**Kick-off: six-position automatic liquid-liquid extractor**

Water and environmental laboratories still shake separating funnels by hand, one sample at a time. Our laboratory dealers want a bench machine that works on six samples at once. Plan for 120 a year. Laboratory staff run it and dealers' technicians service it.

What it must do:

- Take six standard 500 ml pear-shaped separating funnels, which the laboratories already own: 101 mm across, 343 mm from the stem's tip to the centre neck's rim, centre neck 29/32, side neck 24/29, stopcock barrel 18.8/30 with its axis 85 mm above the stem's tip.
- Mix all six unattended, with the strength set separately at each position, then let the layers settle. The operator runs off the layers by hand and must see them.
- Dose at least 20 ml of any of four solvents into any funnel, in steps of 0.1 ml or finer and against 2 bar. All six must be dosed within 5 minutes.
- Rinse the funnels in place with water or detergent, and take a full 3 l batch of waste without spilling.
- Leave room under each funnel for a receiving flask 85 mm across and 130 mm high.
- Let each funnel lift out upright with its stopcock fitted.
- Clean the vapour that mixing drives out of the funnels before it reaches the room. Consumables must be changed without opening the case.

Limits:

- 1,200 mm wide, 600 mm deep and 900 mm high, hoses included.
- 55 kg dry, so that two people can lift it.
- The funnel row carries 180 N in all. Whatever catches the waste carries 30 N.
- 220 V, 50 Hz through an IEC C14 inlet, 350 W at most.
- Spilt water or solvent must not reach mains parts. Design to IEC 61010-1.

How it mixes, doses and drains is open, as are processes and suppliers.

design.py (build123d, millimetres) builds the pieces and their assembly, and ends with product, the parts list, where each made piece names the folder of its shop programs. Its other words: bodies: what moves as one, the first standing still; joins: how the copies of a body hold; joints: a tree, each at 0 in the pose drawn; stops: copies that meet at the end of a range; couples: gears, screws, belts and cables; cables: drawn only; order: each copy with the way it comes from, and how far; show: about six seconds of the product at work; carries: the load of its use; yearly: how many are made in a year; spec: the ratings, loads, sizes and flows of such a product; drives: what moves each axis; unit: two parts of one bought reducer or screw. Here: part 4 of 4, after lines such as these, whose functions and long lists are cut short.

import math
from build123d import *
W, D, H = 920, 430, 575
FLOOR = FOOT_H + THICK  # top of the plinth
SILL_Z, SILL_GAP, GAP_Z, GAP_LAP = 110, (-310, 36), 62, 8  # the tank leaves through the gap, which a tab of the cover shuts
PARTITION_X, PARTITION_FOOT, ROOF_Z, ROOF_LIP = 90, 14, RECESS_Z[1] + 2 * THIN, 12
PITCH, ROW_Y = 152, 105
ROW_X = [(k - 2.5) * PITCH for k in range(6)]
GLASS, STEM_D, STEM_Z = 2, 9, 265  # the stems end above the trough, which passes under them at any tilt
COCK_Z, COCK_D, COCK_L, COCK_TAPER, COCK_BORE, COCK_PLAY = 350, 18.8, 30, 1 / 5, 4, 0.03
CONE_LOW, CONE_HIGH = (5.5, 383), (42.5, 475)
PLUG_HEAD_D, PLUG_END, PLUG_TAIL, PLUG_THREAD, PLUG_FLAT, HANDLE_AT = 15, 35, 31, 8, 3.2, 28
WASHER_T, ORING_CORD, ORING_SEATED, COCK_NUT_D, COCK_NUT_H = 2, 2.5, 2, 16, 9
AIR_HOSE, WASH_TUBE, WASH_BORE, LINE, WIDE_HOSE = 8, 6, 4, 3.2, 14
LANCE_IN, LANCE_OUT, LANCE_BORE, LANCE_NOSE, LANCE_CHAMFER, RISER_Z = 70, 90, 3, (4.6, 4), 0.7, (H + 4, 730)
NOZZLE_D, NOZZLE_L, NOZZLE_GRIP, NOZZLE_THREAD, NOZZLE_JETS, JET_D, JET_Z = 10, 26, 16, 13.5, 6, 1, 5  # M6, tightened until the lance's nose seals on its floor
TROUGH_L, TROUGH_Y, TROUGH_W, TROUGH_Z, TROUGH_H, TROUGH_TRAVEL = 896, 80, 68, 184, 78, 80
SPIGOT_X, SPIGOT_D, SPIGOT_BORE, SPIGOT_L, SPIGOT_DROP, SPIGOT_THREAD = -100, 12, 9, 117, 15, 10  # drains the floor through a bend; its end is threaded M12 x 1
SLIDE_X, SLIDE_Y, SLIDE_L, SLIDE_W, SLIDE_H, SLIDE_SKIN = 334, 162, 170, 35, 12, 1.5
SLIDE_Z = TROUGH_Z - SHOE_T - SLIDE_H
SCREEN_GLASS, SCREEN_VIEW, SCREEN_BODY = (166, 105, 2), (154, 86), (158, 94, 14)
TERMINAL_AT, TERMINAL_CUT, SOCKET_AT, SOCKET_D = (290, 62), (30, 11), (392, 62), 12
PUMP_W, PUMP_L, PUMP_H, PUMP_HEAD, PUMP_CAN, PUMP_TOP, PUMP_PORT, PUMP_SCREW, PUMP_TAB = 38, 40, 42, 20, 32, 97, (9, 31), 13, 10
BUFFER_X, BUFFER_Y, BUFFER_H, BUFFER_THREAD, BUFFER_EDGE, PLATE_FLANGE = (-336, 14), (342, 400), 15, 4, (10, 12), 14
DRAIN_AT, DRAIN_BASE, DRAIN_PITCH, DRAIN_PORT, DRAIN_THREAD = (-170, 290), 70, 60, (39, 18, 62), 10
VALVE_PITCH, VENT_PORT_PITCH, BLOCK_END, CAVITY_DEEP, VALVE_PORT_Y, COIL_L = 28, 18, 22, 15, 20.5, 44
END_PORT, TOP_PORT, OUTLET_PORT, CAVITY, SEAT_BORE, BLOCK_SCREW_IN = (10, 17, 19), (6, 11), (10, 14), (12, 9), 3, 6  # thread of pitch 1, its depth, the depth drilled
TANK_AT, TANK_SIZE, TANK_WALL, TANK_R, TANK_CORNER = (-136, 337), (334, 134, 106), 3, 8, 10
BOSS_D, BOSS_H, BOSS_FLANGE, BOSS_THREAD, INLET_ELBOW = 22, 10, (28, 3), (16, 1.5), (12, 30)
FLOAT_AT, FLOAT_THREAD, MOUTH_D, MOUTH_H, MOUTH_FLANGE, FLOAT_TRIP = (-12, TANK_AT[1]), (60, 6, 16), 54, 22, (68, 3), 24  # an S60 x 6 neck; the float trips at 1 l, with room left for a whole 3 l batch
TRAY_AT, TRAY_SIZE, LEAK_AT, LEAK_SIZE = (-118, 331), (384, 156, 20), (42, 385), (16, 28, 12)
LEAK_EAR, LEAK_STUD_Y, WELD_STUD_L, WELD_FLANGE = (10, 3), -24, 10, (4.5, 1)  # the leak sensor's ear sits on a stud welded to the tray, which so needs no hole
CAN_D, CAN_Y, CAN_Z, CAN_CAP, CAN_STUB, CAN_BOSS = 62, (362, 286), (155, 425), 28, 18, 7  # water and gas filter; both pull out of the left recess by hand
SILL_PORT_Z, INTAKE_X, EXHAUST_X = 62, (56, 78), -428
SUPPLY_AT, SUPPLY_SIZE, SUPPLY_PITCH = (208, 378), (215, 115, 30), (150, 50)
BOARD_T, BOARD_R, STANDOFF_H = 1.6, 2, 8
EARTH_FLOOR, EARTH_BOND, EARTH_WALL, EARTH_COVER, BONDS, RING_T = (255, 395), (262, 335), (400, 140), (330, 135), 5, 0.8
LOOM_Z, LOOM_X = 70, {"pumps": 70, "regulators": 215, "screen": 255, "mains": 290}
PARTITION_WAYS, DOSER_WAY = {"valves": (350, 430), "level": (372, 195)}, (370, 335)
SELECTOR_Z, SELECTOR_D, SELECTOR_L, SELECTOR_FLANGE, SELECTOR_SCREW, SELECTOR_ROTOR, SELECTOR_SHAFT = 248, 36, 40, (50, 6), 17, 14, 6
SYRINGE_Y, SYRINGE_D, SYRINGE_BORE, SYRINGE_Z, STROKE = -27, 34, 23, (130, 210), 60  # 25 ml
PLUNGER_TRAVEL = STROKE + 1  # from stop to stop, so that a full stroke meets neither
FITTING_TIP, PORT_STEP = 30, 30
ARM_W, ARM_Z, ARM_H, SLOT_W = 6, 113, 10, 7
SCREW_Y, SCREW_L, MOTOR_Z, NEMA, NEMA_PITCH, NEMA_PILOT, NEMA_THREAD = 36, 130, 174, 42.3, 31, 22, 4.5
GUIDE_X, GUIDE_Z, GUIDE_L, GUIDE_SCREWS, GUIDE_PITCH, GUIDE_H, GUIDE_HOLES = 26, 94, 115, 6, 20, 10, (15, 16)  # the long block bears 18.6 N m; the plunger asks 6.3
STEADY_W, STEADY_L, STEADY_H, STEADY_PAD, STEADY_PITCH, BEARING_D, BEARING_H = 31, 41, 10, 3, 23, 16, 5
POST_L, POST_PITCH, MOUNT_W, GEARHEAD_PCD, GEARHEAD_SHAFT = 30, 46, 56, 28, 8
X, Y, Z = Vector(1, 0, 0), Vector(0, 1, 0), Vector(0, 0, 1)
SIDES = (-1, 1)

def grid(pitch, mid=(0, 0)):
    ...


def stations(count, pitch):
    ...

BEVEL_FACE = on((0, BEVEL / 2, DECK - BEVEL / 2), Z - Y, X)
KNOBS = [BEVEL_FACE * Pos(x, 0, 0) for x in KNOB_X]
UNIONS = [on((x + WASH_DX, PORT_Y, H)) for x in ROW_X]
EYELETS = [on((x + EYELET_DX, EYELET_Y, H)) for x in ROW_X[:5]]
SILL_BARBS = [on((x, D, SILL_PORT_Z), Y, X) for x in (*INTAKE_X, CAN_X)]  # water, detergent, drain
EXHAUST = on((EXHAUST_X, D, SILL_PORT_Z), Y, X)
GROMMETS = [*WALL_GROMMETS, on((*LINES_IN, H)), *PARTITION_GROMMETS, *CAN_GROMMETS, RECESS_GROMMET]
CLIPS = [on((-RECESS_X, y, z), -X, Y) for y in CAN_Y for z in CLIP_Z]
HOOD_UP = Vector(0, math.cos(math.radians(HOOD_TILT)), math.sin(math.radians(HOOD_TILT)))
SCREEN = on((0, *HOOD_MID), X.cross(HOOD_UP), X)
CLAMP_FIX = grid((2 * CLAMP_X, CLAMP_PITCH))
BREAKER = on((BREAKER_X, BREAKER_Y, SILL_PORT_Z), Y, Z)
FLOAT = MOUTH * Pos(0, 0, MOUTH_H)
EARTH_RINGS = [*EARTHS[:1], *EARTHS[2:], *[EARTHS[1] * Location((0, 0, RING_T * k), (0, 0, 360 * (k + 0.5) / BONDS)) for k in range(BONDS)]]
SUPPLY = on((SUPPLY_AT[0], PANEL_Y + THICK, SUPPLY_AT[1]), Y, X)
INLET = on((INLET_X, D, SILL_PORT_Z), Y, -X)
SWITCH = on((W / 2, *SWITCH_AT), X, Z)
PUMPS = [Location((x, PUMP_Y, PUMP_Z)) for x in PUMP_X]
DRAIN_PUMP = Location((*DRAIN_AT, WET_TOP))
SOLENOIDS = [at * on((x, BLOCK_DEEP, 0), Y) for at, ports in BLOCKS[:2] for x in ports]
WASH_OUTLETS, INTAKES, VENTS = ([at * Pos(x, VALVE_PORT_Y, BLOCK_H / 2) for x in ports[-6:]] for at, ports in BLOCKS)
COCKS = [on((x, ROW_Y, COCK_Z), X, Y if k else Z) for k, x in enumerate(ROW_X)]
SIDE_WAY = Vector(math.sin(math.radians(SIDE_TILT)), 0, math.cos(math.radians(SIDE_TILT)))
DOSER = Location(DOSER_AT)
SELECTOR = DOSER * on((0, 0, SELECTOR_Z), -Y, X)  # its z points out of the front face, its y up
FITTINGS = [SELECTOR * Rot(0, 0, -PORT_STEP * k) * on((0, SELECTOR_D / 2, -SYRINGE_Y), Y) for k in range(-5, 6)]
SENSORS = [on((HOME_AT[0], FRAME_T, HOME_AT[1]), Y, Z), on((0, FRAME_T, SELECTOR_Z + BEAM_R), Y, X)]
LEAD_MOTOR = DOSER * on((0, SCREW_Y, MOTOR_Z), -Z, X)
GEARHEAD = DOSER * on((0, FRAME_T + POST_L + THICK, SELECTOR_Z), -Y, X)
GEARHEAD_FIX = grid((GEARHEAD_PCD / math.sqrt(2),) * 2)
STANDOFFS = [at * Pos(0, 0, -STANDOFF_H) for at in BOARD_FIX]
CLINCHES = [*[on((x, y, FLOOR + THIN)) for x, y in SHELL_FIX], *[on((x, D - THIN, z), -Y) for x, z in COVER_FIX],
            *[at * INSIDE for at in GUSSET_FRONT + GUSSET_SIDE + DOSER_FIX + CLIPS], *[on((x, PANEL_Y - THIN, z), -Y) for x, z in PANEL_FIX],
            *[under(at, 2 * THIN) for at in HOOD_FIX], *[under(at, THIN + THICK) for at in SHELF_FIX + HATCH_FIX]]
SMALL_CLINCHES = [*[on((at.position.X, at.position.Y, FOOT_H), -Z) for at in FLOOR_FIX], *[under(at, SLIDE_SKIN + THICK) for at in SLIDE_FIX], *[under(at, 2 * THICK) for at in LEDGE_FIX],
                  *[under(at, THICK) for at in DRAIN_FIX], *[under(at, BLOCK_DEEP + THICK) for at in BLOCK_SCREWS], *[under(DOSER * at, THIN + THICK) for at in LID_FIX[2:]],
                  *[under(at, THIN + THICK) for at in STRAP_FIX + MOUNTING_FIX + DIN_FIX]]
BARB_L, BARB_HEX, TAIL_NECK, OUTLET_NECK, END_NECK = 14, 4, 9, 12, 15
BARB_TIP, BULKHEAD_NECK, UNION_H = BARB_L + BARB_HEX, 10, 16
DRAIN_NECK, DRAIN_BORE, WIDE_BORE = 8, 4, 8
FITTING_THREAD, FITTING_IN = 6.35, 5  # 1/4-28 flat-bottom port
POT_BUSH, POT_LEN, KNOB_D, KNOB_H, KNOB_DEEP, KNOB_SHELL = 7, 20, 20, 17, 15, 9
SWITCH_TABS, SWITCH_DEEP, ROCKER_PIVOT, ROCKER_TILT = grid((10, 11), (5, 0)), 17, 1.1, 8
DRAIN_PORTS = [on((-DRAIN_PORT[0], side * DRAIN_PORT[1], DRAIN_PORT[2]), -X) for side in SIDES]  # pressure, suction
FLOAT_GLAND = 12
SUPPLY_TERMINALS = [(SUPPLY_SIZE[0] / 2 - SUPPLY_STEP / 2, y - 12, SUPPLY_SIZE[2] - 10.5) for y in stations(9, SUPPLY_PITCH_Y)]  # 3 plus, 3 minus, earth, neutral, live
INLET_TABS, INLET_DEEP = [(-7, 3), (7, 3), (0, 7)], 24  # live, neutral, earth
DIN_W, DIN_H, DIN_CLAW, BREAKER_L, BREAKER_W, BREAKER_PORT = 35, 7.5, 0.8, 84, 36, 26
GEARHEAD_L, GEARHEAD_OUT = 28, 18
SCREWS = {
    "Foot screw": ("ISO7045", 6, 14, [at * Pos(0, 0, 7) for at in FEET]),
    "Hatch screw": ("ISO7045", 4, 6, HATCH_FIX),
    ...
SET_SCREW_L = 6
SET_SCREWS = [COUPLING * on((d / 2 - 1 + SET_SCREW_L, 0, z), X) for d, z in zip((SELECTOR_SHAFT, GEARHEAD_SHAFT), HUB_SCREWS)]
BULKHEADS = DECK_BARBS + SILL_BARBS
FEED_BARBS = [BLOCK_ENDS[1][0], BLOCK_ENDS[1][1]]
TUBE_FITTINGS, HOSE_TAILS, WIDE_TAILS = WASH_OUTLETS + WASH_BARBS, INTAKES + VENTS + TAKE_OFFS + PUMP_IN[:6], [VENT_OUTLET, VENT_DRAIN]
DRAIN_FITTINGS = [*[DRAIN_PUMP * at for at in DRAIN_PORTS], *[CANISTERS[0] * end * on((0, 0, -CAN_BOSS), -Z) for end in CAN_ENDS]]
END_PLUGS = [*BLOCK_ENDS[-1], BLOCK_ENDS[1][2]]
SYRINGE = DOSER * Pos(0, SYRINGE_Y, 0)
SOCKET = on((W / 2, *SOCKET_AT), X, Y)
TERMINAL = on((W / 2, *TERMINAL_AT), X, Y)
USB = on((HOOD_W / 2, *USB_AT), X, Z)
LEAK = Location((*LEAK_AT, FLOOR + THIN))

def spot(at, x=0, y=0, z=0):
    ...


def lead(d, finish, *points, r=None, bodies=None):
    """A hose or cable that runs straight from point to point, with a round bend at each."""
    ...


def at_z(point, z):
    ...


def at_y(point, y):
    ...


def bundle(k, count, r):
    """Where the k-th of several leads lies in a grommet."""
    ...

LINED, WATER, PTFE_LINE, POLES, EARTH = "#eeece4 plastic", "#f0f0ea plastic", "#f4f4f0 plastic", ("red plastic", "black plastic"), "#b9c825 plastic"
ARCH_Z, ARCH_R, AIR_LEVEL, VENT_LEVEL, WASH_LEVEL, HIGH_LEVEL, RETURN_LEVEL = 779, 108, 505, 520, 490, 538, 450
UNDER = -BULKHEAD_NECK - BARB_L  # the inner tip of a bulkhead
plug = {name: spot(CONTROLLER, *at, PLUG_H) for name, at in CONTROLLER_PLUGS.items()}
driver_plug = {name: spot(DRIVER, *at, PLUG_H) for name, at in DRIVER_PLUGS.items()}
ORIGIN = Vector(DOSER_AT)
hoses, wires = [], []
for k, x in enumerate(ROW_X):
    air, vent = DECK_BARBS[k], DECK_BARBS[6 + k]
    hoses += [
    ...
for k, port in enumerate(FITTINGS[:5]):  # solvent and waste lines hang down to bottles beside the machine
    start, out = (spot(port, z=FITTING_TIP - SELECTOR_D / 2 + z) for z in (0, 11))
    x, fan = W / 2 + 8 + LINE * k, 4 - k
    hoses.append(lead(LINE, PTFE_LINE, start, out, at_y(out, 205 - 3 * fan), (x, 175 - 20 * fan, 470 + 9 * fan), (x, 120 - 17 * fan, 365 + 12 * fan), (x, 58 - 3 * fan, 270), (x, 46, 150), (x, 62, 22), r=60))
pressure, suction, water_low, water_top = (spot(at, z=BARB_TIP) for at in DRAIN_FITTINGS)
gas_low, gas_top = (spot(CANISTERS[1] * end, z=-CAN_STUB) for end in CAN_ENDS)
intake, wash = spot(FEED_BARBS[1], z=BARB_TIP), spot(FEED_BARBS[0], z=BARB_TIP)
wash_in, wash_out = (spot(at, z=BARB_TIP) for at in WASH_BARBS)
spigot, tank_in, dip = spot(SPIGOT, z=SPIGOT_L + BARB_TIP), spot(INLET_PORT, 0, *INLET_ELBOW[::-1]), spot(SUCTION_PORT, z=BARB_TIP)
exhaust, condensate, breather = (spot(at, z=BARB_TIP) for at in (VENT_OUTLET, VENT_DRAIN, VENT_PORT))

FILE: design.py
DRAIN_LOOP = D - TROUGH_TRAVEL / 2 - WIDE_HOSE + 2  # the loop rolls back by half the trough's travel, and still clears the cover
drain = lead(WIDE_HOSE, LINED, spigot, (spigot.X, DRAIN_LOOP, spigot.Z - 4), at_y(tank_in, DRAIN_LOOP), tank_in, r=52, bodies={0: "trough"})
del drain["through"][1]  # its first leg is free
hoses += [
    lead(WIDE_HOSE, LINED, exhaust, at_z(exhaust, 480), (-110, 243, 482), (-290, 243, 482), (-330, 250, HIGH_LEVEL), at_z(gas_top, HIGH_LEVEL), gas_top, r=44),
    lead(WIDE_HOSE, LINED, gas_low, at_z(gas_low, SILL_PORT_Z), (EXHAUST_X, 360, SILL_PORT_Z), spot(EXHAUST, z=UNDER), r=44),
    lead(WIDE_HOSE, LINED, condensate, at_z(condensate, 335), at_z(breather, 260), breather),
    *[lead(AIR_HOSE, WATER, spot(port, z=UNDER), spot(port, z=UNDER - 20), (x, 320, SILL_PORT_Z), (x, tail.Y, SILL_PORT_Z), (x, tail.Y, 170), at_z(tail, 215), tail)
      for port, x, tail in zip(SILL_BARBS, (40, 54), [spot(at, z=BARB_TIP) for at in INTAKES[::-1]])],
    lead(WASH_TUBE, WATER, intake, intake - X * 18, (intake.X - 18, 305, 382), at_z(wash_in - Y * 45, 382), at_z(wash_in, 382), wash_in, r=18),
    lead(WASH_TUBE, WATER, wash_out, at_z(wash_out, wash.Z), (wash.X + 36, 320, wash.Z), wash + X * 36, wash, r=28),
    drain,
    lead(AIR_HOSE, LINED, dip, at_z(dip, suction.Z), suction, r=30),
    lead(AIR_HOSE, LINED, pressure, (-338, pressure.Y, pressure.Z), (-338, 330, 340), (-338, 415, 340), (-338, 415, HIGH_LEVEL), at_z(water_top, HIGH_LEVEL), water_top, r=28),
    lead(AIR_HOSE, LINED, water_low, at_z(water_low, SILL_PORT_Z), spot(SILL_BARBS[2], z=UNDER)),
]

# Mains, 220 V, 2 A: inlet with a T4A fuse - earth-leakage breaker - two-pole rocker - supply, on insulated receptacles. The rocker stops every drive, and all valves shut.
# Earth: the inlet to a stud of its own on the plinth; from a second stud, a lead each to rear cover, welded shell, supply and both hatches. Screen and dosing box see 24 V at most.
# 24 V, 14.6 A, from the supply to the controller and its 8 A fuse. Each branch leaves it through a resettable fuse, which trips before the 3 A of its plug is passed for long:
#   1.1 A each for the DC socket (1 A), six regulators (0.4 A; knob in, 1.2 to 23 V out to an air pump), the drain pump (own driver, run line, 0.6 A),
#   the wash pump (0.6 A, 1.6 A at its peak; a 22 A MOSFET) and two banks of four solenoid valves (0.2 A, a MOSFET and a plug each);
#   1.5 A for the driver board (two DRV8825, 1.2 A a phase, for plunger and valve).
# 5 V, 1 A, from the controller's converter: the microcontroller, the screen and the leak sensor. The driver board makes its own 5 V for its logic and both light barriers.
# The float switch closes an input to ground: rinsing waits, and the drain pump runs. The leak sensor pulls another one low: every pump stops, and the buzzer sounds.
for k, colour in enumerate(("brown plastic", "blue plastic")):
    tab = spot(INLET, *INLET_TABS[k], -INLET_DEEP - 8)
    feed, load = (spot(BREAKER, stations(2, 18)[k], side * BREAKER_L / 2, BREAKER_PORT) for side in (1, -1))
    off, live = (spot(SWITCH, *SWITCH_TABS[k + i], -SWITCH_DEEP - 9) for i in (0, 2))
    there, back = (Vector(LOOM_X["mains"] + 4 * k - 2, 262 + 4 * k, LOOM_Z + z) for z in (-2, 2))
    screw = spot(SUPPLY, *SUPPLY_TERMINALS[8 - k]) + X * 3.3
    wires += [
        lead(2.6, colour, tab, at_y(tab, 378 - 4 * k), (250, 378 - 4 * k, tab.Z), feed + X * 16, feed),
        lead(2.6, colour, load, load - X * (14 + 4 * k), (load.X - 14 - 4 * k, there.Y, 44), (there.X - 22, there.Y, 44), there, at_y(there, 216 - 4 * k), (420 - 4 * k, 216 - 4 * k, off.Z), (420 - 4 * k, off.Y, off.Z), off),
        lead(2.6, colour, live, (412 - 4 * k, live.Y, live.Z), (412 - 4 * k, 208 - 4 * k, live.Z), at_y(back, 208 - 4 * k), at_y(back, 345), (back.X, 345, 215), (340 - 4 * k, 300, 260), (340 - 4 * k, screw.Y, screw.Z - 30),
             (340 - 4 * k, screw.Y, screw.Z), screw),
    ]
lugs, clear = ([spot(at, x, 0, 2.4) for at in EARTH_RINGS] for x in (18, 27))
floor_lug, wall_lug, cover_lug = lugs[:3]
earth, ground = spot(INLET, *INLET_TABS[2], -INLET_DEEP - 8), spot(SUPPLY, *SUPPLY_TERMINALS[6]) + X * 3.3
control, aux = spot(SOCKET, 3, 0, -20), spot(TERMINAL, z=-18)
plus, minus = (spot(SUPPLY, *SUPPLY_TERMINALS[k]) + X * 3.3 for k in (1, 4))
wires += [
    lead(2.6, EARTH, earth, at_y(earth, 384), (earth.X, 384, 40), (earth.X - 5, floor_lug.Y, floor_lug.Z), floor_lug),
    lead(2.6, EARTH, lugs[5], clear[5], at_z(clear[5], 150), (clear[2].X - 20, cover_lug.Y - 14, cover_lug.Z), clear[2], cover_lug),
    lead(2.6, EARTH, lugs[6], clear[6], at_z(clear[6], 175), at_z(wall_lug, 175), wall_lug),
    lead(2.6, EARTH, lugs[7], clear[7], at_z(clear[7], 220), (331, 310, 270), (331, ground.Y + 12, ground.Z - 25), (331, ground.Y, ground.Z), ground),
    *[lead(2.6, EARTH, lugs[8 + k], clear[8 + k], at_z(clear[8 + k], 52), (x, 258, LOOM_Z - 5), (x, 214, LOOM_Z - 5), (x - 8, 190, 46), (lugs[3 + k].X, 180, 46), clear[3 + k] + Y * 4, lugs[3 + k])
      for k, x in enumerate(LOOM_X["mains"] + side * 1.4 for side in SIDES)],
    *[lead(3, colour, at, at + X * 16, (at.X + 16, 296 + 4 * k, at.Z), (at.X + 16, 296 + 4 * k, 310), at_y(plug["supply"], 296 + 4 * k) + Z * (2.5 - 5 * k), plug["supply"] + Z * (2.5 - 5 * k))
      for k, (colour, at) in enumerate(zip(POLES, (plus, minus)))],
    lead(4, "black plastic", plug["socket"], at_y(plug["socket"], 282), (plug["socket"].X, 282, 120), (325, 368, 95), (412, control.Y, 92), (420, control.Y, control.Z), control),
    lead(4, "grey plastic", plug["serial"], at_y(plug["serial"], 358), (plug["serial"].X, 358, 85), (415, 350, 85), (418, aux.Y, aux.Z), aux),
]
for k, valve in enumerate(SOLENOIDS):
    a, b = bundle(k, 8, 4.8)
    coil, way, end = spot(valve, z=COIL_L), Vector(PARTITION_X, *PARTITION_WAYS["valves"]) + Vector(0, a, b), plug[f"valve {k + 1}"]
    rise = [Vector(coil.X, way.Y - 8, way.Z)] if k > 5 else [Vector(coil.X + 30, way.Y, way.Z)]
    wires.append(lead(3, "black plastic", coil, at_y(coil, way.Y - 8), *rise, way - X * 22, way + X * 60, at_y(end, way.Y), end))
for side, colour in zip(SIDES, POLES):
    way, tab, pin = Vector(PARTITION_X, *PARTITION_WAYS["valves"]) + Z * side, spot(PUMPS[6], -side * PUMP_TAB, 0, PUMP_TOP + 5), plug["wash"] - X * side * 1.25
    wires.append(lead(1.9, colour, tab, at_z(tab, 358), tab + Vector(22, 0, 26), way - X * 45, way + X * 70, at_y(pin, way.Y), pin, r=12))
socket = spot(DRAIN_PUMP, NEMA / 2 + 7, 0, 6)
low, level, leak = Vector(PARTITION_X, *PARTITION_WAYS["level"]), spot(FLOAT, z=FLOAT_GLAND), spot(LEAK, z=LEAK_SIZE[2])
screen, usb_out, usb_in = spot(SCREEN, 0, 20, -SCREEN_BODY[2] - 6), spot(SCREEN, 25, 20, -SCREEN_BODY[2] - 6), spot(USB, z=-18)
loom, hatch, inward = Vector(LOOM_X["screen"], 290, LOOM_Z), Vector(0, *DOSER_WAY), HOOD_UP.cross(X)
motor, geared = spot(LEAD_MOTOR, 0, -NEMA / 2 - 5, -35), spot(GEARHEAD, 0, -NEMA / 2 - 5, -GEARHEAD_L - 35)
home, index = spot(DOSER * SENSORS[0], 0, -8, 19), spot(DOSER * SENSORS[1], -6.5, -10, 16)
wires += [
    lead(4, "grey plastic", socket, socket + X * 30, (-80, 316, 250), (-20, 316, 250), (58, 300, 258), (58, 300, low.Z + 3), (58, low.Y, low.Z + 3), (135, low.Y, low.Z + 3), at_y(plug["drain"], low.Y), plug["drain"]),
    lead(3, "black plastic", level, at_z(level, low.Z - 3), (60, low.Y - 2, low.Z - 3), (145, low.Y - 2, low.Z - 3), at_y(plug["level"], low.Y - 2), plug["level"]),
    lead(3, "black plastic", leak, at_z(leak, low.Z - 3), (70, low.Y + 2, low.Z - 3), (155, low.Y + 2, low.Z - 3), at_y(plug["leak"], low.Y + 2), plug["leak"]),
    lead(4, "grey plastic", screen, screen + inward * 40, (0, 212, LOOM_Z + 12), (loom.X - 25, 205, LOOM_Z + 10), at_y(loom, 205), loom, at_y(plug["screen"], loom.Y), plug["screen"]),
    lead(3, "black plastic", usb_out, usb_out + inward * 20, (86, 24, 64), (86, -12, 64), (86, usb_in.Y, usb_in.Z), usb_in),
    lead(6, "grey plastic", plug["doser"], at_y(plug["doser"], hatch.Y), hatch + X * 320, hatch + X * 502, (502, driver_plug["in"].Y, driver_plug["in"].Z), driver_plug["in"], r=19),
    lead(4, "black plastic", motor, at_y(motor, driver_plug["plunger"].Y), (motor.X, driver_plug["plunger"].Y, driver_plug["plunger"].Z), driver_plug["plunger"]),
    lead(4, "black plastic", geared, geared - Z * 30, (geared.X, driver_plug["valve"].Y, driver_plug["valve"].Z), driver_plug["valve"]),
    lead(2.5, "grey plastic", home, home + Y * 22, driver_plug["home"] + X * 22, driver_plug["home"]),
    lead(2.5, "grey plastic", index, index + Vector(-26, 0, 5), ORIGIN + Vector(-32, 60, 273), ORIGIN + Vector(-30, 129, 215), driver_plug["index"] + X * 18 + Z * 40, driver_plug["index"] + X * 18, driver_plug["index"]),
]


# ---- The product
def named(name, which):
    """The names of copies: of the first so many, or of those in a range counted from 0."""
    return [f"{name}-{k + 1}" for k in (range(which) if isinstance(which, int) else which)]


def put(names, way, travel):
    return {"put": [names] if isinstance(names, str) else names, "from": [round(v, 6) for v in way], "travel": travel}


def axis_of(at):
    return Plane(at).z_dir


def each(name, places, travel, which=None, back=False):
    """Steps that bring copies in along their own axes, those that come the same way together."""
    ways = {}
    for k in range(len(places)) if which is None else which:
        ways.setdefault(tuple(round(v, 6) + 0 for v in axis_of(places[k]) * (-1 if back else 1)), []).append(f"{name}-{k + 1}")
    return [put(names, way, travel) for way, names in ways.items()]


def drive(name, which=None):
    return each(name, SCREWS[name][3], SCREWS[name][2] + 4, which)


def group(name, *steps):
    return {"group": name, "steps": [s for step in steps for s in (step if isinstance(step, list) else [step])]}


def first(*names):
    return {"put": list(names)}


def thread(d, pitch, a, b, male=False):
    a, b = (p if isinstance(p, tuple) else (0, 0, p) for p in (a, b))
    return {"male": male, "d": d, "pitch": pitch, "from": list(a), "to": list(b)}


def m3(places, z, to):
    return [thread(3, 0.5, (x, y, z), (x, y, to)) for x, y in places]


def made(material, finish, *names, **more):
    return {name: {"folder": name.lower().replace(" ", "_"), "material": material, "finish": finish, **more} for name in names}


def bought(what, material, finish, grams, *threads, **more):
    return {"bought": what, "material": material, "finish": finish, "grams": grams, **({"threads": list(threads)} if threads else {}), **more}


def joint(name, kind, at, axis, on_body="frame", **more):
    return {"name": name, "type": kind, "on": on_body, "moves": name, "at": list(at), "axis": list(axis), **more}


WHITE, BLUE, BEIGE, BLACK, PLASTIC_WHITE = "#efebe4 paint", "#1b9fdc paint", "#d3cec2 paint", "black plastic", "white plastic"
POT, ROCKER = "rotary potentiometer 16 mm, 10k linear, D shaft 20, M7", "snap-in mains rocker switch with red lamp and silicone boot, 2-pole, 230 V 16 A, for 28.5 x 22"
TOUCH, SLIDE = "7 inch serial touch screen module with bezel gasket, 5 V 2.5 W", "stainless ball slide 35 x 12, 170 long, opens 80, detent at each end, bears 15 kg"
AIR_PUMP, WASH_PUMP = "gas-tight diaphragm pump, PTFE-faced, with DC motor, 24 V 7 W, 6 l/min", "self-priming diaphragm liquid pump with DC motor and built-in pressure bypass, 24 V 14 W, 1 l/min"
PERISTALTIC = "peristaltic pump with stepper motor and driver, 24 V 12 W, three rollers, ports M10x1"
WATER_CARBON, GAS_CARBON = "in-line activated carbon filter 62 x 270, ports M10x1", "in-line activated carbon gas filter 62 x 270, 10 mm tails"
LEAD_STEPPER, GEARED = "lead screw stepper motor 17 x 40, Tr8 x 2, 130 long, with a 5 k5 bearing end", "stepper motor NEMA 17 x 40 with planetary gearbox 5.18:1, 2 N m"
RAIL, SELECT = "profile rail and carriage miniature 9, long, 115 long, 2.55 kN", "rotary selector valve head, 11 ports and syringe port, 1/4-28"
PIPETTE, SUPPLY_UNIT = "glass pump syringe 25 ml, PTFE-tipped plunger, 60 mm stroke, 1/4-28", "switching power supply with fan and terminal cover, 230 V to 24 V 350 W, 14.6 A"
BULKHEAD, UNION, JACK = "bulkhead hose union M10x1, 6 mm tails, PP", "push-in bulkhead union M12x1 with collets, 6 mm tube", "panel jack for a 5.5 x 2.1 DC plug, M12x1, 24 V 1 A"
KNOB = "push-on instrument knob 20 x 17 with aluminium skirt and spring clip, for a 6 mm D shaft"
UNF = 25.4 / 28
PUMP_FEET = m3([(0, side * PUMP_SCREW) for side in SIDES], 0, 7)
PUMP_PORTS = [thread(6, 1, (side * PUMP_PORT[0], PUMP_PORT[1], PUMP_H - 2), (side * PUMP_PORT[0], PUMP_PORT[1], PUMP_H - 2 - TOP_PORT[1])) for side in SIDES]
SELECTOR_PORTS = [thread(FITTING_THREAD, UNF, *[tuple(spot(Rot(0, 0, PORT_STEP * k), 0, SELECTOR_D / 2 - deep, -SYRINGE_Y)) for deep in (0, FITTING_IN)]) for k in range(12)]
SIX, FILTERS = range(1, 7), ("Water filter", "Gas filter")
CLINCH_HOSTS = (["Deck-1"] * 2 + ["Cabinet-1"] * 2 + ["Sill-1"] * 2 + ["Left side-1"] * 2 + ["Right side-1"] * 2 + ["Cabinet-1"] * 3 + ["Sill-1"] * 4 + ["Left side-1", "Right side-1"]
                + ["Cabinet-1"] * 4 + ["Left side-1"] * 2 + ["Right side-1"] * 6 + ["Left recess-1"] * 4 + [f"Hat rail-{k // 2 + 1}" for k in range(8)]
                + ["Left cheek-1"] * 2 + ["Right cheek-1"] * 2 + ["Shelf-1"] * 4 + ["Plinth-1"] * 8)
SMALL_HOSTS = (["Plinth-1"] * 4 + [name for name in named("Pedestal", 2) + named("Ledge", 2) for _ in SIDES] + ["Pump panel-1"] * 10 + ["Doser plate-1"] * 2
               + ["Tank strap-1"] * 2 + ["Breaker mounting-1"] * 4)
STUD_HOSTS = ["Plinth-1", "Plinth-1", "Partition-1", "Rear cover-1", *named("Hatch", 2)]
STANDOFF_HOSTS = ["Hatch-1"] * 9 + ["Hatch-2"] * 9 + ["Electrics panel-1"] * 4 + ["Doser plate-1"] * 4
GROMMET_HOSTS = ["Cabinet-1"] * 6 + ["Partition-1"] * 2 + ["Left recess-1"] * 4 + ["Right recess-1"]


def hosted(hosts, *names):
    return [k for k, host in enumerate(hosts) if host in names]


TANK_WAY = [[0, 0, GAP_Z - FLOOR + 1], [0, 180, 0]]  # up and out over the sill, with the pumps in place
ORDER = [
    *[group(f"nutted {host}", first(host), each("Clinch nut", CLINCHES, 6, hosted(CLINCH_HOSTS, host)), each("Small clinch nut", SMALL_CLINCHES, 6, hosted(SMALL_HOSTS, host)))
      for host in dict.fromkeys(CLINCH_HOSTS + SMALL_HOSTS)],
    group("partition", first("Partition-1"), put("Earth stud-3", -X, 16)),
    group("tray", first("Drip tray-1"), put("Tray stud-1", Z, 20), put("Leak sensor-1", Z, 20), put("Tray nut-1", Z, 20)),
    group("rear cover", first("Rear cover-1"), put("Earth stud-4", Y, 16), put("Earth terminal-3", -Y, 16), put("Earth nut-4", -Y, 16)),
    *[group(f"hatch {k}", first(f"Hatch-{k}"), each("Standoff", STANDOFFS, 12, hosted(STANDOFF_HOSTS, f"Hatch-{k}"), True), put(f"Earth stud-{k + 4}", -Z, 16), put(f"Earth terminal-{k + 3}", Z, 16),
            put(f"Earth nut-{k + 4}", Z, 16), put(named("Regulator", range(3 * k - 3, 3 * k)), Z, 20), drive("Board screw", hosted(STANDOFF_HOSTS, f"Hatch-{k}"))) for k in (1, 2)],
    group("shell", first("@nutted Cabinet-1"), put([f"@nutted {rail}" for rail in named("Hat rail", 4)], Y, 220), put("@nutted Deck-1", -Y, 30), put("@partition", Y, 220),
          put("Right recess-1", X, 120), put("@nutted Right side-1", X, 30), put("@nutted Left recess-1", -X, 120), put("@nutted Left side-1", -X, 30), put("@nutted Sill-1", Y, 30)),
    group("hood", first("Screen hood-1"), put("@nutted Right cheek-1", X, 30), put("@nutted Left cheek-1", -X, 30)),
    group("shelf", first("@nutted Shelf-1"), put("Shelf rim-1", -Z, 40)),
    group("trough", first("Trough-1"), put("Trough end-1", -X, 20), put("Trough end-2", X, 20), put("Drain bend-1", -Z, 20), put("Spigot-1", Y, 20), put(named("Shoe", 2), -Z, 20), put("Trough lid-1", Z, 20)),
    group("sliding trough", first("@trough"), [put([f"Slide outer-{k}", f"Slide inner-{k}"], -Z, 20) for k in (1, 2)], drive("Shoe screw")),
    group("breaker", first("@nutted Breaker mounting-1"), put("DIN rail-1", Y, 20), drive("Rail screw"), put("Breaker-1", Y, 20)),
    group("tank", first("Tank-1"), put([*named("Tank boss", 3), "Tank neck-1"], Z, 10), put("Breather tail-1", Z, 15), put(["Inlet elbow-1", "Dip tube-1", "Float switch-1"], Z, 130)),
    group("water filter", first("Water filter-1", *named("Water filter cap", 2)), each("Drain fitting", DRAIN_FITTINGS, 12, (2, 3))),
    group("screen", first("@hood"), put(["Screen body-1", "Screen glass-1"], axis_of(SCREEN), 30), put(named("Screen clamp", 2), -axis_of(SCREEN), 30), drive("Clamp screw"), put("USB socket-1", X, 25)),
    group("fitted shell", first("@shell"), each("Grommet", GROMMETS, 6), each("Line grommet", EYELETS, 8), each("Bulkhead", BULKHEADS, 30), each("Bulkhead nut", BULKHEADS, 30, back=True),
          put("Exhaust union-1", Y, 30), put("Exhaust nut-1", -Y, 30),
          each("Wash union", UNIONS, 22), each("Union nut", UNIONS, 22, back=True), [put([f"Potentiometer-{k}", f"Potentiometer shaft-{k}"], -axis_of(KNOBS[0]), 25) for k in SIX],
          each("Potentiometer seal", KNOBS, 22), each("Potentiometer nut", KNOBS, 22), [put([f"Knob-{k}", f"Knob skirt-{k}"], axis_of(KNOBS[0]), 20) for k in SIX], put(["Mains switch-1", "Rocker-1", "Rocker boot-1"], X, 32), put("Serial terminal-1", X, 24), put("DC socket-1", X, 26),
          put("DC socket nut-1", -X, 24), put("Mains inlet-1", Y, 40), drive("Inlet screw"), {"put": named("Inlet nut", 2), "path": [[0, -24, 0], [0, 0, -60]]}, put("Earth terminal-2", X, 16), put("Earth nut-3", X, 16),
          put("Partition seal-1", -Z, 10), put("Hood seal-1", Z, 10),
          put("@screen", axis_of(BEVEL_FACE), 90), drive("Hood screw"), each("Canister clip", CLIPS, 110), drive("Clip screw")),
    group("pump panel", first("@nutted Pump panel-1"), put(named("Panel brace", 2), Z, 20), put(named("Plate grommet", (1, 2)), Z, 6), put(named("Buffer", 4), Z, 20), drive("Buffer screw", range(4)), put(["Drain pump-1", "Drain pump tube-1", "Drain pump rotor-1"], Z, 20), drive("Drain screw"),
          each("Drain fitting", DRAIN_FITTINGS, 12, (0, 1)), put(["Wash manifold-1", "Intake manifold-1", "Vent manifold-1"], Y, 30), drive("Manifold screw"), each("Solenoid valve", SOLENOIDS, 20),
          each("Hose tail", HOSE_TAILS, 12, range(14)), put(named("Tube fitting", 6), Z, 15), each("Exhaust tail", WIDE_TAILS, 15), each("Feed fitting", FEED_BARBS, 18), each("End plug", END_PLUGS, 18)),
    group("pumps", first("Pump plate-1"), [put([f"Air pump {part}-{k}" for part in ("motor", "head", "rotor")], Z, 20) for k in SIX],
          put([f"Wash pump {part}-1" for part in ("motor", "head", "rotor")], Z, 20), drive("Pump screw"), put(named("Check valve", 6) + named("Hose tail", range(14, 20)) + named("Tube fitting", (6, 7)), Z, 12)),
    group("electrics", first("Electrics panel-1"), each("Standoff", STANDOFFS, 12, hosted(STANDOFF_HOSTS, "Electrics panel-1"), True), put(["Power supply-1", "Terminal cover-1"], Y, 20), drive("Supply screw"),
          put("Controller-1", Y, 20), drive("Board screw", hosted(STANDOFF_HOSTS, "Electrics panel-1"))),
    group("plunger drive", first("Plunger motor-1", "Lead screw-1"), put("Motor bracket-1", -Z, 150), drive("Motor screw")),
    group("selector", first("Selector flange-1", "Selector body-1", "Selector rotor-1"), put([f"Syringe {part}-1" for part in ("cap", "barrel", "collar", "plunger")], -Z, 20)),
    group("steady", first("Bearing block-1"), put(["Bearing outer ring-1", "Bearing inner ring-1"], Z, 12)),
    group("valve drive", first("Valve motor-1", "Valve motor shaft-1"), put("Gearhead plate-1", -Y, 25), drive("Gearhead screw")),
    group("doser plate", first("@nutted Doser plate-1"), each("Standoff", STANDOFFS, 12, hosted(STANDOFF_HOSTS, "Doser plate-1"), True), put("Plate grommet-1", X, 6), put("Driver board-1", X, 20),
          drive("Board screw", hosted(STANDOFF_HOSTS, "Doser plate-1"))),
    group("doser", first("Doser frame-1"), put(["Guide rail-1", "Guide block-1"], Y, 20), drive("Guide screw", range(3)),
          put(named("Guide screw", range(3, GUIDE_SCREWS)), Y, 12) | {"aside": {"Guide block-1": [0, 0, -STROKE]}}, put("Carriage-1", Y, 50), drive("Carriage screw"), put("Lead nut-1", Z, 15), drive("Nut screw"),
          put("@plunger drive", Z, 130), drive("Bracket screw"), put("@steady", -Z, 20), drive("Steady screw"),
          put("@selector", -Y, 60), drive("Selector screw"), drive("Plunger screw"), put("Plunger guard-1", -Y, 60), drive("Guard screw"),
          put("Index coupling-1", Y, 30), put("Light barrier-1", -X, 20), put("Light barrier-2", Z, 20), drive("Sensor screw"), put(named("Post", 4), Y, 10), put("@valve drive", Y, 25), drive("Post screw"),
          each("Set screw", SET_SCREWS, 12), each("Line fitting", FITTINGS, 8), put("@doser plate", -X, 40), drive("Frame screw")),
    *[group(f"lance {k}", first(f"Bung-{k}"), put(f"Lance-{k}", SIDE_WAY, 110), put(f"Nozzle-{k}", -SIDE_WAY, 15), put(f"Elbow-{k}", SIDE_WAY, 15)) for k in SIX],
    *[group(f"plug {k}", first(f"Cock plug-{k}"), put(f"Cock handle-{k}", Plane(COCKS[k - 1]).x_dir, 35)) for k in SIX],
    *[group(f"funnel {k}", first(f"Funnel-{k}"), put(f"@plug {k}", X, 50), [put(f"Cock {part}-{k}", -X, 20) for part in ("washer", "O-ring", "nut")]) for k in SIX],
    first("@nutted Plinth-1"), put(named("Foot nut", 6), Z, 8), put(named("Earth stud", 2), -Z, 16), put(named("Foot", 6), -Z, 30), *drive("Foot screw"),
    *[put(ring, Z, 16) for ring in named("Earth terminal", (0, *range(5, 5 + BONDS)))], put(named("Earth nut", 2), Z, 16),
    put(["@nutted Pedestal-1", "@nutted Pedestal-2", "@tray"], Z, 30), *drive("Floor screw"),
    put("@fitted shell", Z, 200), *drive("Shell screw"), put(["@hatch 1", "@hatch 2"], -Z, 24), *drive("Hatch screw"),
    put("@sliding trough", -Y, 260), {"put": named("Slide screw", 4), "path": [[0, 0, 14], [0, 200, 0]]}, put("Spigot fitting-1", Y, 15),
    put(["Left gusset-1", "Right gusset-1"], -Y, 40), *drive("Gusset screw"), put("@nutted Ledge-1", X, 30), put("@nutted Ledge-2", -X, 30), *drive("Ledge screw"), put("@shelf", Z, 130), *drive("Shelf screw"),
    {"put": ["@breaker"], "path": [[0, -34, 0], [0, 0, 80], [0, 140, 0]]}, *drive("Sill screw", (2, 3)), put(["@pump panel", "@electrics"], Y, 200), *drive("Panel screw"), put("@pumps", Y, 120), {"put": named("Buffer screw", range(4, 8)), "path": [[0, 0, 110], [0, 120, 0]]},
    {"put": ["@tank"], "path": TANK_WAY}, {"put": ["@nutted Tank strap-1"], "path": TANK_WAY}, *drive("Sill screw", (0, 1)),
    put("@doser", X, 30), *drive("Doser screw"), put("Doser cover-1", X, 90), *drive("Lid screw"), put("@rear cover", Y, 20), *drive("Cover screw"),
    put("@water filter", -X, 110), put(["Gas filter-1", *named("Gas filter cap", 2)], -X, 110),
    put(named("Pad", 6), Z, 20), put(named("Seat", 6), Z, 20), *[put(f"@funnel {k}", Z, 230) for k in SIX], put(named("Gas head", 6), Z, 215),
    *[put(f"@lance {k}", SIDE_WAY, 105) for k in SIX], put(named("Riser", 6), Z, 20), put(named("Elbow", range(6, 12)), Z, 15),
]

product = {
    "name": "Six-position automatic liquid-liquid extractor",
    "yearly": 120,
    "pieces": {
        **made("steel DC01", WHITE, "Deck", "Cabinet", "Right side", "Left side", "Right recess", "Left recess", "Sill", "Partition", "Hat rail", "Rear cover", "Shelf", "Shelf rim", "Ledge"),
        **made("steel DC01", BLUE, "Plinth", "Right gusset", "Left gusset", "Screen hood", "Right cheek", "Left cheek"),
        **made("steel DC01", BEIGE, "Doser plate", "Doser cover"),
        **made("steel DC01", "zinc steel", "Hatch", "Screen clamp", "Pedestal", "Pump panel", "Panel brace", "Pump plate", "Electrics panel", "Breaker mounting", "Tank strap", "Motor bracket", "Gearhead plate"),
        **made("stainless steel 304", WHITE, "Trough", inside="#70747a steel"),
        **made("stainless steel 304", WHITE, "Trough end", "Trough lid", "Shoe"),
        **made("stainless steel 304", WHITE, "Spigot", threads=[thread(SPIGOT_D, 1, SPIGOT_L - SPIGOT_THREAD - 2, SPIGOT_L, True)]),
        **made("stainless steel 304", "stainless steel", "Drip tray"),
        **made("HDPE", PLASTIC_WHITE, "Tank"),
        **made("aluminium 6061-T6", BEIGE, "Doser frame"),
        **made("aluminium 6061-T6", "aluminium", "Carriage", "Bearing block", "Index coupling"),
        **made("acetal (POM)", PLASTIC_WHITE, "Wash manifold", "Intake manifold", "Plunger guard"),
        **made("PTFE", PLASTIC_WHITE, "Vent manifold", "Cock handle", "Riser"),
        **made("PTFE", PLASTIC_WHITE, "Lance", threads=[thread(WASH_TUBE, 1, LANCE_NOSE[1], NOZZLE_GRIP + 2, True)]),
        **made("PTFE", PLASTIC_WHITE, "Nozzle", threads=[thread(WASH_TUBE, 1, NOZZLE_L, NOZZLE_L - NOZZLE_THREAD)]),
        **made("PTFE", PLASTIC_WHITE, "Cock plug", threads=[thread(PLUG_THREAD, 1.25, -PLUG_TAIL, -COCK_L / 2 - WASHER_T, True)]),
        **made("PTFE", PLASTIC_WHITE, "Cock nut", threads=[thread(PLUG_THREAD, 1.25, 0, COCK_NUT_H)]),
        **made("rubber NBR", "black rubber", "Pad", "Seat"),
        **made("FR4", "green plastic", "Controller", "Regulator", "Driver board"),
        **{name: {"bought": f"{standard} M{d}x{length}"} for name, (standard, d, length, _) in SCREWS.items()},
        "Set screw": {"bought": f"ISO4026 M3x{SET_SCREW_L}"},
        "Foot nut": {"bought": "CLINCH M6"},
        "Clinch nut": {"bought": "CLINCH M4"},
        "Small clinch nut": {"bought": "CLINCH M3"},
        "Standoff": {"bought": f"STANDOFF M3x{STANDOFF_H}"},
        "Earth stud": {"bought": "STUD M4x12"},
        "Earth nut": bought("serrated flange nut M4, class 8, zinc plated", "steel, class 8", "zinc steel", 1.5, thread(4, 0.7, 0, 4.6)),
        "Inlet nut": {"bought": "ISO4032 M3"},
        "Bearing outer ring": {"bought": "BEARING 625"},
        "Bearing inner ring": {"bought": "BEARING 625"},
        "Cock O-ring": {"bought": "ORING 8x2.5", "material": "rubber FKM", "finish": "white rubber"},
        "Cock washer": bought("PTFE stopcock washer with D hole, for an 8 mm stem", "PTFE", PLASTIC_WHITE, 0.8),
        "Earth terminal": bought("crimp ring terminal M4, 2.5 mm2", "copper", "tin", 1),
        "Foot": bought("tapered case foot 38 x 25 with moulded-in washer, for M6, bears 36 kg", "rubber", "black rubber", 28),
        "Buffer": bought("rubber buffer 15 x 15, steel ends tapped M4", "rubber", "black rubber", 7, thread(4, 0.7, 0, BUFFER_THREAD), thread(4, 0.7, BUFFER_H, BUFFER_H - BUFFER_THREAD)),
        "Grommet": bought("rubber grommet for a 20 mm hole, 20 x 15, 1 mm panel", "rubber", "black rubber", 1.6, flexible=True),
        "Plate grommet": bought("rubber grommet for a 20 mm hole, 20 x 15, 1.5 mm panel", "rubber", "black rubber", 1.7, flexible=True),
        "Line grommet": bought("rubber grommet for an 8 mm hole, 8 x 5, 1 mm panel", "rubber", "black rubber", 0.3, flexible=True),
        "Bulkhead": bought(BULKHEAD, "PP", PLASTIC_WHITE, 2, thread(10, 1, 0, -BULKHEAD_NECK, True)),
        "Bulkhead nut": bought("panel nut M10x1, 14 across flats, PP", "PP", PLASTIC_WHITE, 0.4, thread(10, 1, 0, 4)),

        "Exhaust union": bought("bulkhead hose union M14x1, 10 mm tails, PP", "PP", PLASTIC_WHITE, 3.5, thread(14, 1, 0, -BULKHEAD_NECK, True)),
        "Exhaust nut": bought("panel nut M14x1, 19 across flats, PP", "PP", PLASTIC_WHITE, 0.6, thread(14, 1, 0, 4)),
        "Drain bend": bought("weld bend 12 x 1.5, 90 degrees, stainless", "stainless steel 304", WHITE, 9),
        "Spigot fitting": bought("tube fitting with female M12x1, seal and cap nut, for 14 x 10 hose, PVDF", "PVDF", PLASTIC_WHITE, 8, thread(SPIGOT_D, 1, 0, -SPIGOT_THREAD)),
        "Wash union": bought(UNION, "acetal", PLASTIC_WHITE, 5, thread(12, 1, 0, -UNION_H, True)),
        "Union nut": bought("panel nut M12x1, 16 across flats, acetal", "acetal", PLASTIC_WHITE, 0.6, thread(12, 1, 0, 4)),
        "Hose tail": bought("hose barb fitting M6 with FKM seal, hose 6 mm, straight, PVDF", "PVDF", PLASTIC_WHITE, 1.3, thread(6, 1, 0, -TAIL_NECK, True)),
        "Exhaust tail": bought("hose barb fitting M10x1 with FKM seal, hose 10 mm, straight, PVDF", "PVDF", PLASTIC_WHITE, 3, thread(10, 1, 0, -OUTLET_NECK, True)),
        "Tube fitting": bought("tube fitting M6 with seal and cap nut, for 6 x 4 tube, PVDF", "PVDF", PLASTIC_WHITE, 2.4, thread(6, 1, 0, -TAIL_NECK, True)),
        "Feed fitting": bought("tube fitting M10x1 with seal and cap nut, for 6 x 4 tube, PVDF", "PVDF", PLASTIC_WHITE, 4.5, thread(10, 1, 0, -END_NECK, True)),
        "End plug": bought("screw plug M10x1 with seal, PVDF", "PVDF", PLASTIC_WHITE, 2.8, thread(10, 1, 0, -END_NECK, True)),
        "Check valve": bought("check valve M6 with seal, to 6 mm hose, PVDF", "PVDF", PLASTIC_WHITE, 7, thread(6, 1, 0, -6, True)),
        "Drain fitting": bought("tube fitting M10x1 with seal and cap nut, for 8 x 5 hose, PVDF", "PVDF", PLASTIC_WHITE, 4.5, thread(DRAIN_THREAD, 1, 0, -DRAIN_NECK, True)),
        "Elbow": bought("push-in elbow with collets for 6 mm tube, stainless", "stainless steel 316", "stainless steel", 22),
        "Line fitting": bought("flangeless tube fitting 1/4-28 for 3.2 mm tube", "PP", PLASTIC_WHITE, 0.7, thread(FITTING_THREAD, UNF, 0, -FITTING_IN, True)),
        "Funnel": bought("pear separating funnel 500 ml, necks 29/32 and 24/29, stopcock barrel 18.8/30", "glass", "clear", 250),
        "Gas head": bought("gas washing head 29/32 with dip tube", "glass", "clear", 45),
        "Bung": bought("silicone bung 24/29, two holes", "silicone", "#e9e2c8 rubber", 15),
        "Potentiometer": bought(POT, "zinc steel", "zinc steel", 6.5, thread(POT_BUSH, 0.75, 1, 7, True)),
        "Potentiometer shaft": bought(POT, "aluminium", "aluminium", 1.6),
        "Potentiometer seal": bought("rubber sealing washer 7 x 20 x 1", "rubber NBR", "black rubber", 0.3),  # shuts the tab's hole against spills
        "Potentiometer nut": bought("panel nut M7x0.75", "brass", "nickel", 0.8, thread(POT_BUSH, 0.75, 0, 2.5)),
        "Knob": bought(KNOB, "ABS", "matt black plastic", 3.6),
        "Knob skirt": bought(KNOB, "aluminium", "aluminium", 2.5),
        "Mains switch": bought(ROCKER, "PA6", BLACK, 11.2),
        "Rocker": bought(ROCKER, "PC", "red plastic", 3.8),
        "Rocker boot": bought(ROCKER, "silicone", "clear", 2),
        "Serial terminal": bought("pluggable feed-through terminal, 5 poles, 5.08 mm, snap-in", "PA6", "#6fb53c plastic", 11),
        "DC socket": bought(JACK, "PA6", BLACK, 3, thread(SOCKET_D, 1, 0, -10, True)),
        "DC socket nut": bought("panel nut M12x1, 15 across flats", "brass", "nickel", 1.7, thread(SOCKET_D, 1, 0, 2.5)),
        "USB socket": bought("USB A panel socket, snap-in", "ABS", "#1b9fdc plastic", 4),
        "Screen body": bought(TOUCH, "ABS", BLACK, 190, *m3(CLAMP_FIX, -SCREEN_BODY[2], 7 - SCREEN_BODY[2])),
        "Screen glass": bought(TOUCH, "glass", "#2458c4 plastic", 65),
        "Mains inlet": bought("IEC appliance inlet C14, 10 A, with fuse T4A, screwed, 4.8 mm tabs", "PA6", BLACK, 18),
        "DIN rail": bought("DIN rail 35 x 7.5, 44 long", "zinc steel", "zinc steel", 15),
        "Breaker": bought("earth-leakage circuit breaker 2-pole, 230 V 6 A, 30 mA", "PA6", "light grey plastic", 180),
        "Power supply": bought(SUPPLY_UNIT, "aluminium", "aluminium", 760, *[thread(4, 0.7, (x, y, 0), (x, y, 5)) for x, y in grid(SUPPLY_PITCH)]),
        "Terminal cover": bought(SUPPLY_UNIT, "PC", "clear", 2.6),
        "Slide outer": bought(SLIDE, "stainless steel 304", "stainless steel", 95),
        "Slide inner": bought(SLIDE, "stainless steel 304", "stainless steel", 80),
        "Tank boss": bought("spin-weld boss M16x1.5, PE", "HDPE", PLASTIC_WHITE, 3, thread(*BOSS_THREAD, -TANK_WALL, BOSS_H)),
        "Tank neck": bought("spin-weld neck S60x6, PE", "HDPE", PLASTIC_WHITE, 24, thread(*FLOAT_THREAD[:2], MOUTH_H, MOUTH_FLANGE[1], True)),
        "Inlet elbow": bought("elbow fitting M16x1.5 with seal and cap nut for 14 x 10 hose, on a dip tube 12 x 10, cut to length, PVDF", "PVDF", PLASTIC_WHITE, 22, thread(*BOSS_THREAD, 0, -BOSS_H, True)),
        "Breather tail": bought("hose barb fitting M16x1.5 with FKM seal, hose 10 mm, straight, PVDF", "PVDF", PLASTIC_WHITE, 6, thread(*BOSS_THREAD, 0, -BOSS_H, True)),
        "Dip tube": bought("dip tube 6 x 4, cut to length, on a fitting M16x1.5 with seal and cap nut for 8 x 5 hose, PVDF", "PVDF", PLASTIC_WHITE, 11, thread(*BOSS_THREAD, 0, -BOSS_H, True)),
        "Float switch": bought("float level switch 24 V, reed contact, stem 115, with plug, on a screw cap S60x6 with seal", "PP", BLACK, 32, thread(*FLOAT_THREAD[:2], 0, -FLOAT_THREAD[2])),
        "Leak sensor": bought("optical leak sensor 5 V, open collector, with mounting ear", "PFA", BLACK, 8),
        "Tray stud": bought(f"weld stud M3 x {WELD_STUD_L}, ISO 13918 PT, stainless A2", "stainless steel 304", "stainless steel", 0.5, thread(3, 0.5, 2, WELD_STUD_L, True)),
        "Tray nut": {"bought": "ISO10511 M3", "material": "stainless steel 304", "finish": "stainless steel"},
        "Partition seal": bought("self-adhesive closed-cell foam tape 10 x 1.5, PE", "foam", "black rubber", 0.2),
        "Hood seal": bought("self-adhesive closed-cell foam strip, half-round 6 x 3, PE", "foam", "black rubber", 0.4),
        **{name: bought(unit, "PP", BLACK, 300) for name, unit in zip(FILTERS, (WATER_CARBON, GAS_CARBON))},
        "Water filter cap": bought(WATER_CARBON, "PP", "#3aa9e8 plastic", 24, thread(DRAIN_THREAD, 1, -CAN_BOSS, 3)),
        "Gas filter cap": bought(GAS_CARBON, "PP", "#3aa9e8 plastic", 24),
        "Canister clip": bought("snap clip for 62 mm filter", "acetal", PLASTIC_WHITE, 12),
        "Air pump motor": bought(AIR_PUMP, "zinc steel", "zinc steel", 105, *PUMP_FEET),
        "Air pump head": bought(AIR_PUMP, "PPS", "#1fa878 plastic", 35, *PUMP_PORTS),
        "Air pump rotor": bought(AIR_PUMP, "steel", "copper", 50),
        "Wash pump motor": bought(WASH_PUMP, "zinc steel", "zinc steel", 115, *PUMP_FEET),
        "Wash pump head": bought(WASH_PUMP, "PP", "#1fa878 plastic", 28, *PUMP_PORTS),
        "Wash pump rotor": bought(WASH_PUMP, "steel", "copper", 55),
        "Drain pump": bought(PERISTALTIC, "PA6", BLACK, 360, *[thread(DRAIN_THREAD, 1, tuple(at.position), tuple(spot(at, z=-DRAIN_NECK - 2))) for at in DRAIN_PORTS]),
        "Drain pump tube": bought(PERISTALTIC, "rubber FKM", "#e9e2c8 rubber", 6),
        "Drain pump rotor": bought(PERISTALTIC, "acetal", PLASTIC_WHITE, 24),
        "Solenoid valve": bought("cartridge solenoid valve 2/2 M12x1, 24 V 4.8 W, closed at rest, FKM seals", "stainless steel", BLACK, 60, thread(12, 1, 0, -7, True)),
        "Guide rail": bought(RAIL, "bearing steel", "ground steel", 44),
        "Guide block": bought(RAIL, "bearing steel", "ground steel", 26, *m3(grid(GUIDE_HOLES), GUIDE_H, GUIDE_H - 3)),
        "Plunger motor": bought(LEAD_STEPPER, "laminated steel", "black paint", 200, *m3(grid((NEMA_PITCH, NEMA_PITCH)), 0, -NEMA_THREAD)),
        "Lead screw": bought(LEAD_STEPPER, "stainless steel 304", "rolled steel", 120, thread(8, 2, 3, SCREW_L - BEARING_H, True)),
        "Lead nut": bought(LEAD_STEPPER, "brass", "brass", 14, thread(8, 2, -10, 5)),
        "Valve motor": bought(GEARED, "laminated steel", "black paint", 470, *m3(GEARHEAD_FIX, 0, -6)),
        "Valve motor shaft": bought(GEARED, "stainless steel 420", "ground steel", 11),
        "Post": bought("hexagon standoff M3 x 30 + 4, male-female, 5.5 across flats, brass", "brass", "brass", 6, thread(3, 0.5, 0, -4, True), thread(3, 0.5, POST_L, POST_L - 7)),
        "Selector flange": bought(SELECT, "aluminium", "dark grey paint", 30, *m3([(side * SELECTOR_SCREW, 0) for side in SIDES], 0, 5)),
        "Selector body": bought(SELECT, "PCTFE", "#b4ada0 plastic", 60, *SELECTOR_PORTS),
        "Selector rotor": bought(SELECT, "ceramic", PLASTIC_WHITE, 18),
        "Syringe cap": bought(PIPETTE, "stainless steel 316", "stainless steel", 40, thread(FITTING_THREAD, UNF, SELECTOR_Z - SELECTOR_D / 2, SELECTOR_Z - SELECTOR_D / 2 + FITTING_IN, True)),
        "Syringe barrel": bought(PIPETTE, "glass", "#16222e plastic", 72),
        "Syringe collar": bought(PIPETTE, "aluminium", "stainless steel", 16),
        "Syringe plunger": bought(PIPETTE, "stainless steel 316", "stainless steel", 48, thread(3, 0.5, ARM_Z + ARM_H, ARM_Z + ARM_H + 8)),
        "Light barrier": bought("slotted optical sensor 5 V, 5 mm gap", "PBT", BLACK, 4),
    },
    "bodies": {
        "frame": ["Plinth-1"],
        "trough": ["Trough-1", "Trough lid-1", "Drain bend-1", "Spigot-1", "Spigot fitting-1", *named("Trough end", 2), *named("Shoe", 2), *named("Slide inner", 2), *named("Shoe screw", 4)],
        "plunger": ["Carriage-1", "Guide block-1", "Lead nut-1", "Syringe plunger-1", "Plunger screw-1", *named("Carriage screw", 4), *named("Nut screw", 2)],
        "lead screw": ["Lead screw-1", "Bearing inner ring-1"],
        "selector": ["Selector rotor-1", "Index coupling-1", "Valve motor shaft-1", *named("Set screw", 2)],
        **{f"stopcock {k}": [f"Cock {part}-{k}" for part in ("plug", "handle", "washer", "O-ring", "nut")] for k in SIX},
        **{f"knob {k}": [f"Knob-{k}", f"Knob skirt-{k}", f"Potentiometer shaft-{k}"] for k in SIX},
        **{f"air pump {k}": [f"Air pump rotor-{k}"] for k in SIX},
        "wash pump": ["Wash pump rotor-1"],
        "drain pump": ["Drain pump rotor-1"],
        "rocker": ["Rocker-1"],
    },
    "joins": [
        # TIG seams, dressed before coating; the hat rails are spot welded
        *[[side, other, "weld"] for side in ("Left side-1", "Right side-1") for other in ("Cabinet-1", "Deck-1", "Sill-1")],
        ["Deck-1", "Cabinet-1", "weld"], ["Left recess-1", "Left side-1", "weld"], ["Right recess-1", "Right side-1", "weld"],
        *[["Partition-1", other, "weld"] for other in ("Cabinet-1", "Sill-1", "Right side-1", "Right recess-1")], *[[brace, "Pump panel-1", "weld"] for brace in named("Panel brace", 2)],
        *[[rail, "Cabinet-1", "weld"] for rail in named("Hat rail", 4)],
        ["Shelf rim-1", "Shelf-1", "weld"], ["Left cheek-1", "Screen hood-1", "weld"], ["Right cheek-1", "Screen hood-1", "weld"],
        *[[part, "Trough-1", "weld"] for part in ("Trough lid-1", "Drain bend-1", *named("Trough end", 2), *named("Shoe", 2))], ["Spigot-1", "Drain bend-1", "weld"],
        *[[f"Clinch nut-{k + 1}", host, "press"] for k, host in enumerate(CLINCH_HOSTS)],
        *[[f"Small clinch nut-{k + 1}", host, "press"] for k, host in enumerate(SMALL_HOSTS)],
        *[[f"Standoff-{k + 1}", host, "press"] for k, host in enumerate(STANDOFF_HOSTS)],
        *[[nut, "Plinth-1", "press"] for nut in named("Foot nut", 6)], *[[f"Earth stud-{k + 1}", host, "press"] for k, host in enumerate(STUD_HOSTS)],
        *[[f"Grommet-{k + 1}", host, "snap"] for k, host in enumerate(GROMMET_HOSTS)], *[[grommet, "Cabinet-1", "snap"] for grommet in named("Line grommet", 5)],
        ["Plate grommet-1", "Doser plate-1", "snap"], *[[grommet, "Pump panel-1", "snap"] for grommet in named("Plate grommet", (1, 2))],
        ["Mains switch-1", "Right side-1", "snap"], ["Rocker boot-1", "Mains switch-1", "snap"], ["Serial terminal-1", "Right side-1", "snap"], ["USB socket-1", "Right cheek-1", "snap"],
        ["Breaker-1", "DIN rail-1", "snap"], *[[f"{FILTERS[k // 2]}-1", f"Canister clip-{k + 1}", "snap"] for k in range(4)],
        ["Drip tray-1", "Plinth-1", "rests"], ["Tank-1", "Drip tray-1", "rests"],  # under the strap
        *[[boss, "Tank-1", "weld"] for boss in (*named("Tank boss", 3), "Tank neck-1")],  # spin welded
        ["Tray stud-1", "Drip tray-1", "weld"], ["Partition seal-1", "Partition-1", "glue"], ["Hood seal-1", "Deck-1", "glue"],
        ["Bearing outer ring-1", "Bearing block-1", "press"], ["Bearing inner ring-1", "Lead screw-1", "press"],
        *[join for k in SIX for join in (
            [f"Pad-{k}", "Deck-1", "glue"], [f"Seat-{k}", "Shelf-1", "snap"], [f"Funnel-{k}", f"Seat-{k}", "rests"], [f"Bung-{k}", f"Funnel-{k}", "press"], [f"Lance-{k}", f"Bung-{k}", "press"],
            [f"Gas head-{k}", f"Funnel-{k}", "rests"],  # in its ground taper
            [f"Elbow-{k}", f"Lance-{k}", "press"], [f"Riser-{k}", f"Wash union-{k}", "press"], [f"Elbow-{k + 6}", f"Riser-{k}", "press"],  # held by collets, and let go by hand
            [f"Knob-{k}", f"Potentiometer shaft-{k}", "press"],  # held by the knob's spring clip on the flat
            [f"Cock handle-{k}", f"Cock plug-{k}", "press"])],
    ],
    "joints": [
        joint("trough", "slide", (0, SLIDE_Y, SLIDE_Z), Y, range=[0, TROUGH_TRAVEL], holds_by=["Slide inner-1", "Slide outer-1"]),
        joint("plunger", "slide", spot(SYRINGE, z=ARM_Z), Z, range=[-PLUNGER_TRAVEL, 0]),
        joint("lead screw", "hinge", LEAD_MOTOR.position, Z),
        joint("selector", "hinge", SELECTOR.position, Y),
        *[joint(f"stopcock {k}", "hinge", COCKS[k - 1].position, X, holds_by=[f"Cock washer-{k}", f"Funnel-{k}"]) for k in SIX],
        *[joint(f"knob {k}", "hinge", KNOBS[k - 1].position, -axis_of(KNOBS[0]), range=[-150, 150], holds_by=[f"Potentiometer shaft-{k}", f"Potentiometer-{k}"]) for k in SIX],
        *[joint(f"air pump {k}", "hinge", PUMPS[k - 1].position, Z) for k in SIX],
        joint("wash pump", "hinge", PUMPS[6].position, Z),
        joint("drain pump", "hinge", DRAIN_PUMP.position, Z),
        joint("rocker", "hinge", spot(SWITCH, z=ROCKER_PIVOT), Plane(SWITCH).y_dir, range=[-2 * ROCKER_TILT, 0], holds_by=["Rocker-1", "Mains switch-1"]),
    ],
    "stops": [
        {"joint": "trough", "at": 0, "between": ["Slide inner-1", "Slide outer-1"]},
        {"joint": "trough", "at": TROUGH_TRAVEL, "between": ["Slide inner-1", "Slide outer-1"]},
        {"joint": "plunger", "at": 0, "between": ["Syringe plunger-1", "Syringe cap-1"]},
        {"joint": "plunger", "at": -PLUNGER_TRAVEL, "between": ["Carriage-1", "Bearing block-1"]},
    ],
    "couples": [{"follows": "lead screw", "drive": "plunger", "ratio": -180, "between": ["Lead screw-1", "Lead nut-1"], "unit": True}],
    "drives": [
        {"joint": "plunger", "by": ["Plunger motor-1", "Lead screw-1"], "rated": 100, "peak": 200, "speed": 20},  # at 1.2 A; the lines let it draw liquid at 4 mm/s
        {"joint": "selector", "by": ["Valve motor-1", "Valve motor shaft-1"], "rated": 1, "peak": 1.4, "speed": 180},
        *[{"joint": f"air pump {k}", "by": [f"Air pump motor-{k}", f"Air pump rotor-{k}"], "rated": 0.015, "peak": 0.04, "speed": 18000} for k in SIX],
        {"joint": "wash pump", "by": ["Wash pump motor-1", "Wash pump rotor-1"], "rated": 0.03, "peak": 0.08, "speed": 18000},
        {"joint": "drain pump", "by": ["Drain pump-1", "Drain pump rotor-1"], "rated": 0.25, "peak": 0.4, "speed": 1800},
    ],
    "cables": hoses + wires,
    "order": ORDER,
    "show": [
        {"move": {"stopcock 1": -90, "selector": -90, **{f"knob {k}": 120 for k in SIX}}, "seconds": 1},
        {"move": {"plunger": -STROKE}, "seconds": 1.2},
        {"move": {"selector": 60}, "seconds": 0.5},
        {"move": {"plunger": 0}, "seconds": 1.2},
        {"move": {"trough": TROUGH_TRAVEL, **{f"air pump {k}": 1440 for k in SIX}}, "seconds": 1.2},
        {"move": {"stopcock 1": 0, **{f"stopcock {k}": 90 for k in SIX[1:]}}, "seconds": 0.8},
        {"move": {"trough": 0, "wash pump": 1440, "drain pump": 720}, "seconds": 1.2},
    ],
    "carries": [{"on": named("Seat", 6), "newtons": 180}, {"on": ["Trough-1"], "newtons": 30}],
    "spec": {
        "grams": 40000,
        "volts": 220, "watts": 350,
        "loads": [{"joint": "plunger", "newtons": 100}],
        "flows": [{"of": "water", "bar": 0.05, "in": [ROW_X[0], ROW_Y, CONE_LOW[1] + 8], "out": [ROW_X[0], ROW_Y, STEM_Z + 3], "open": {"stopcock 1": 0}, "shut": {"stopcock 1": -90}, "bore": 3}],
    },
}
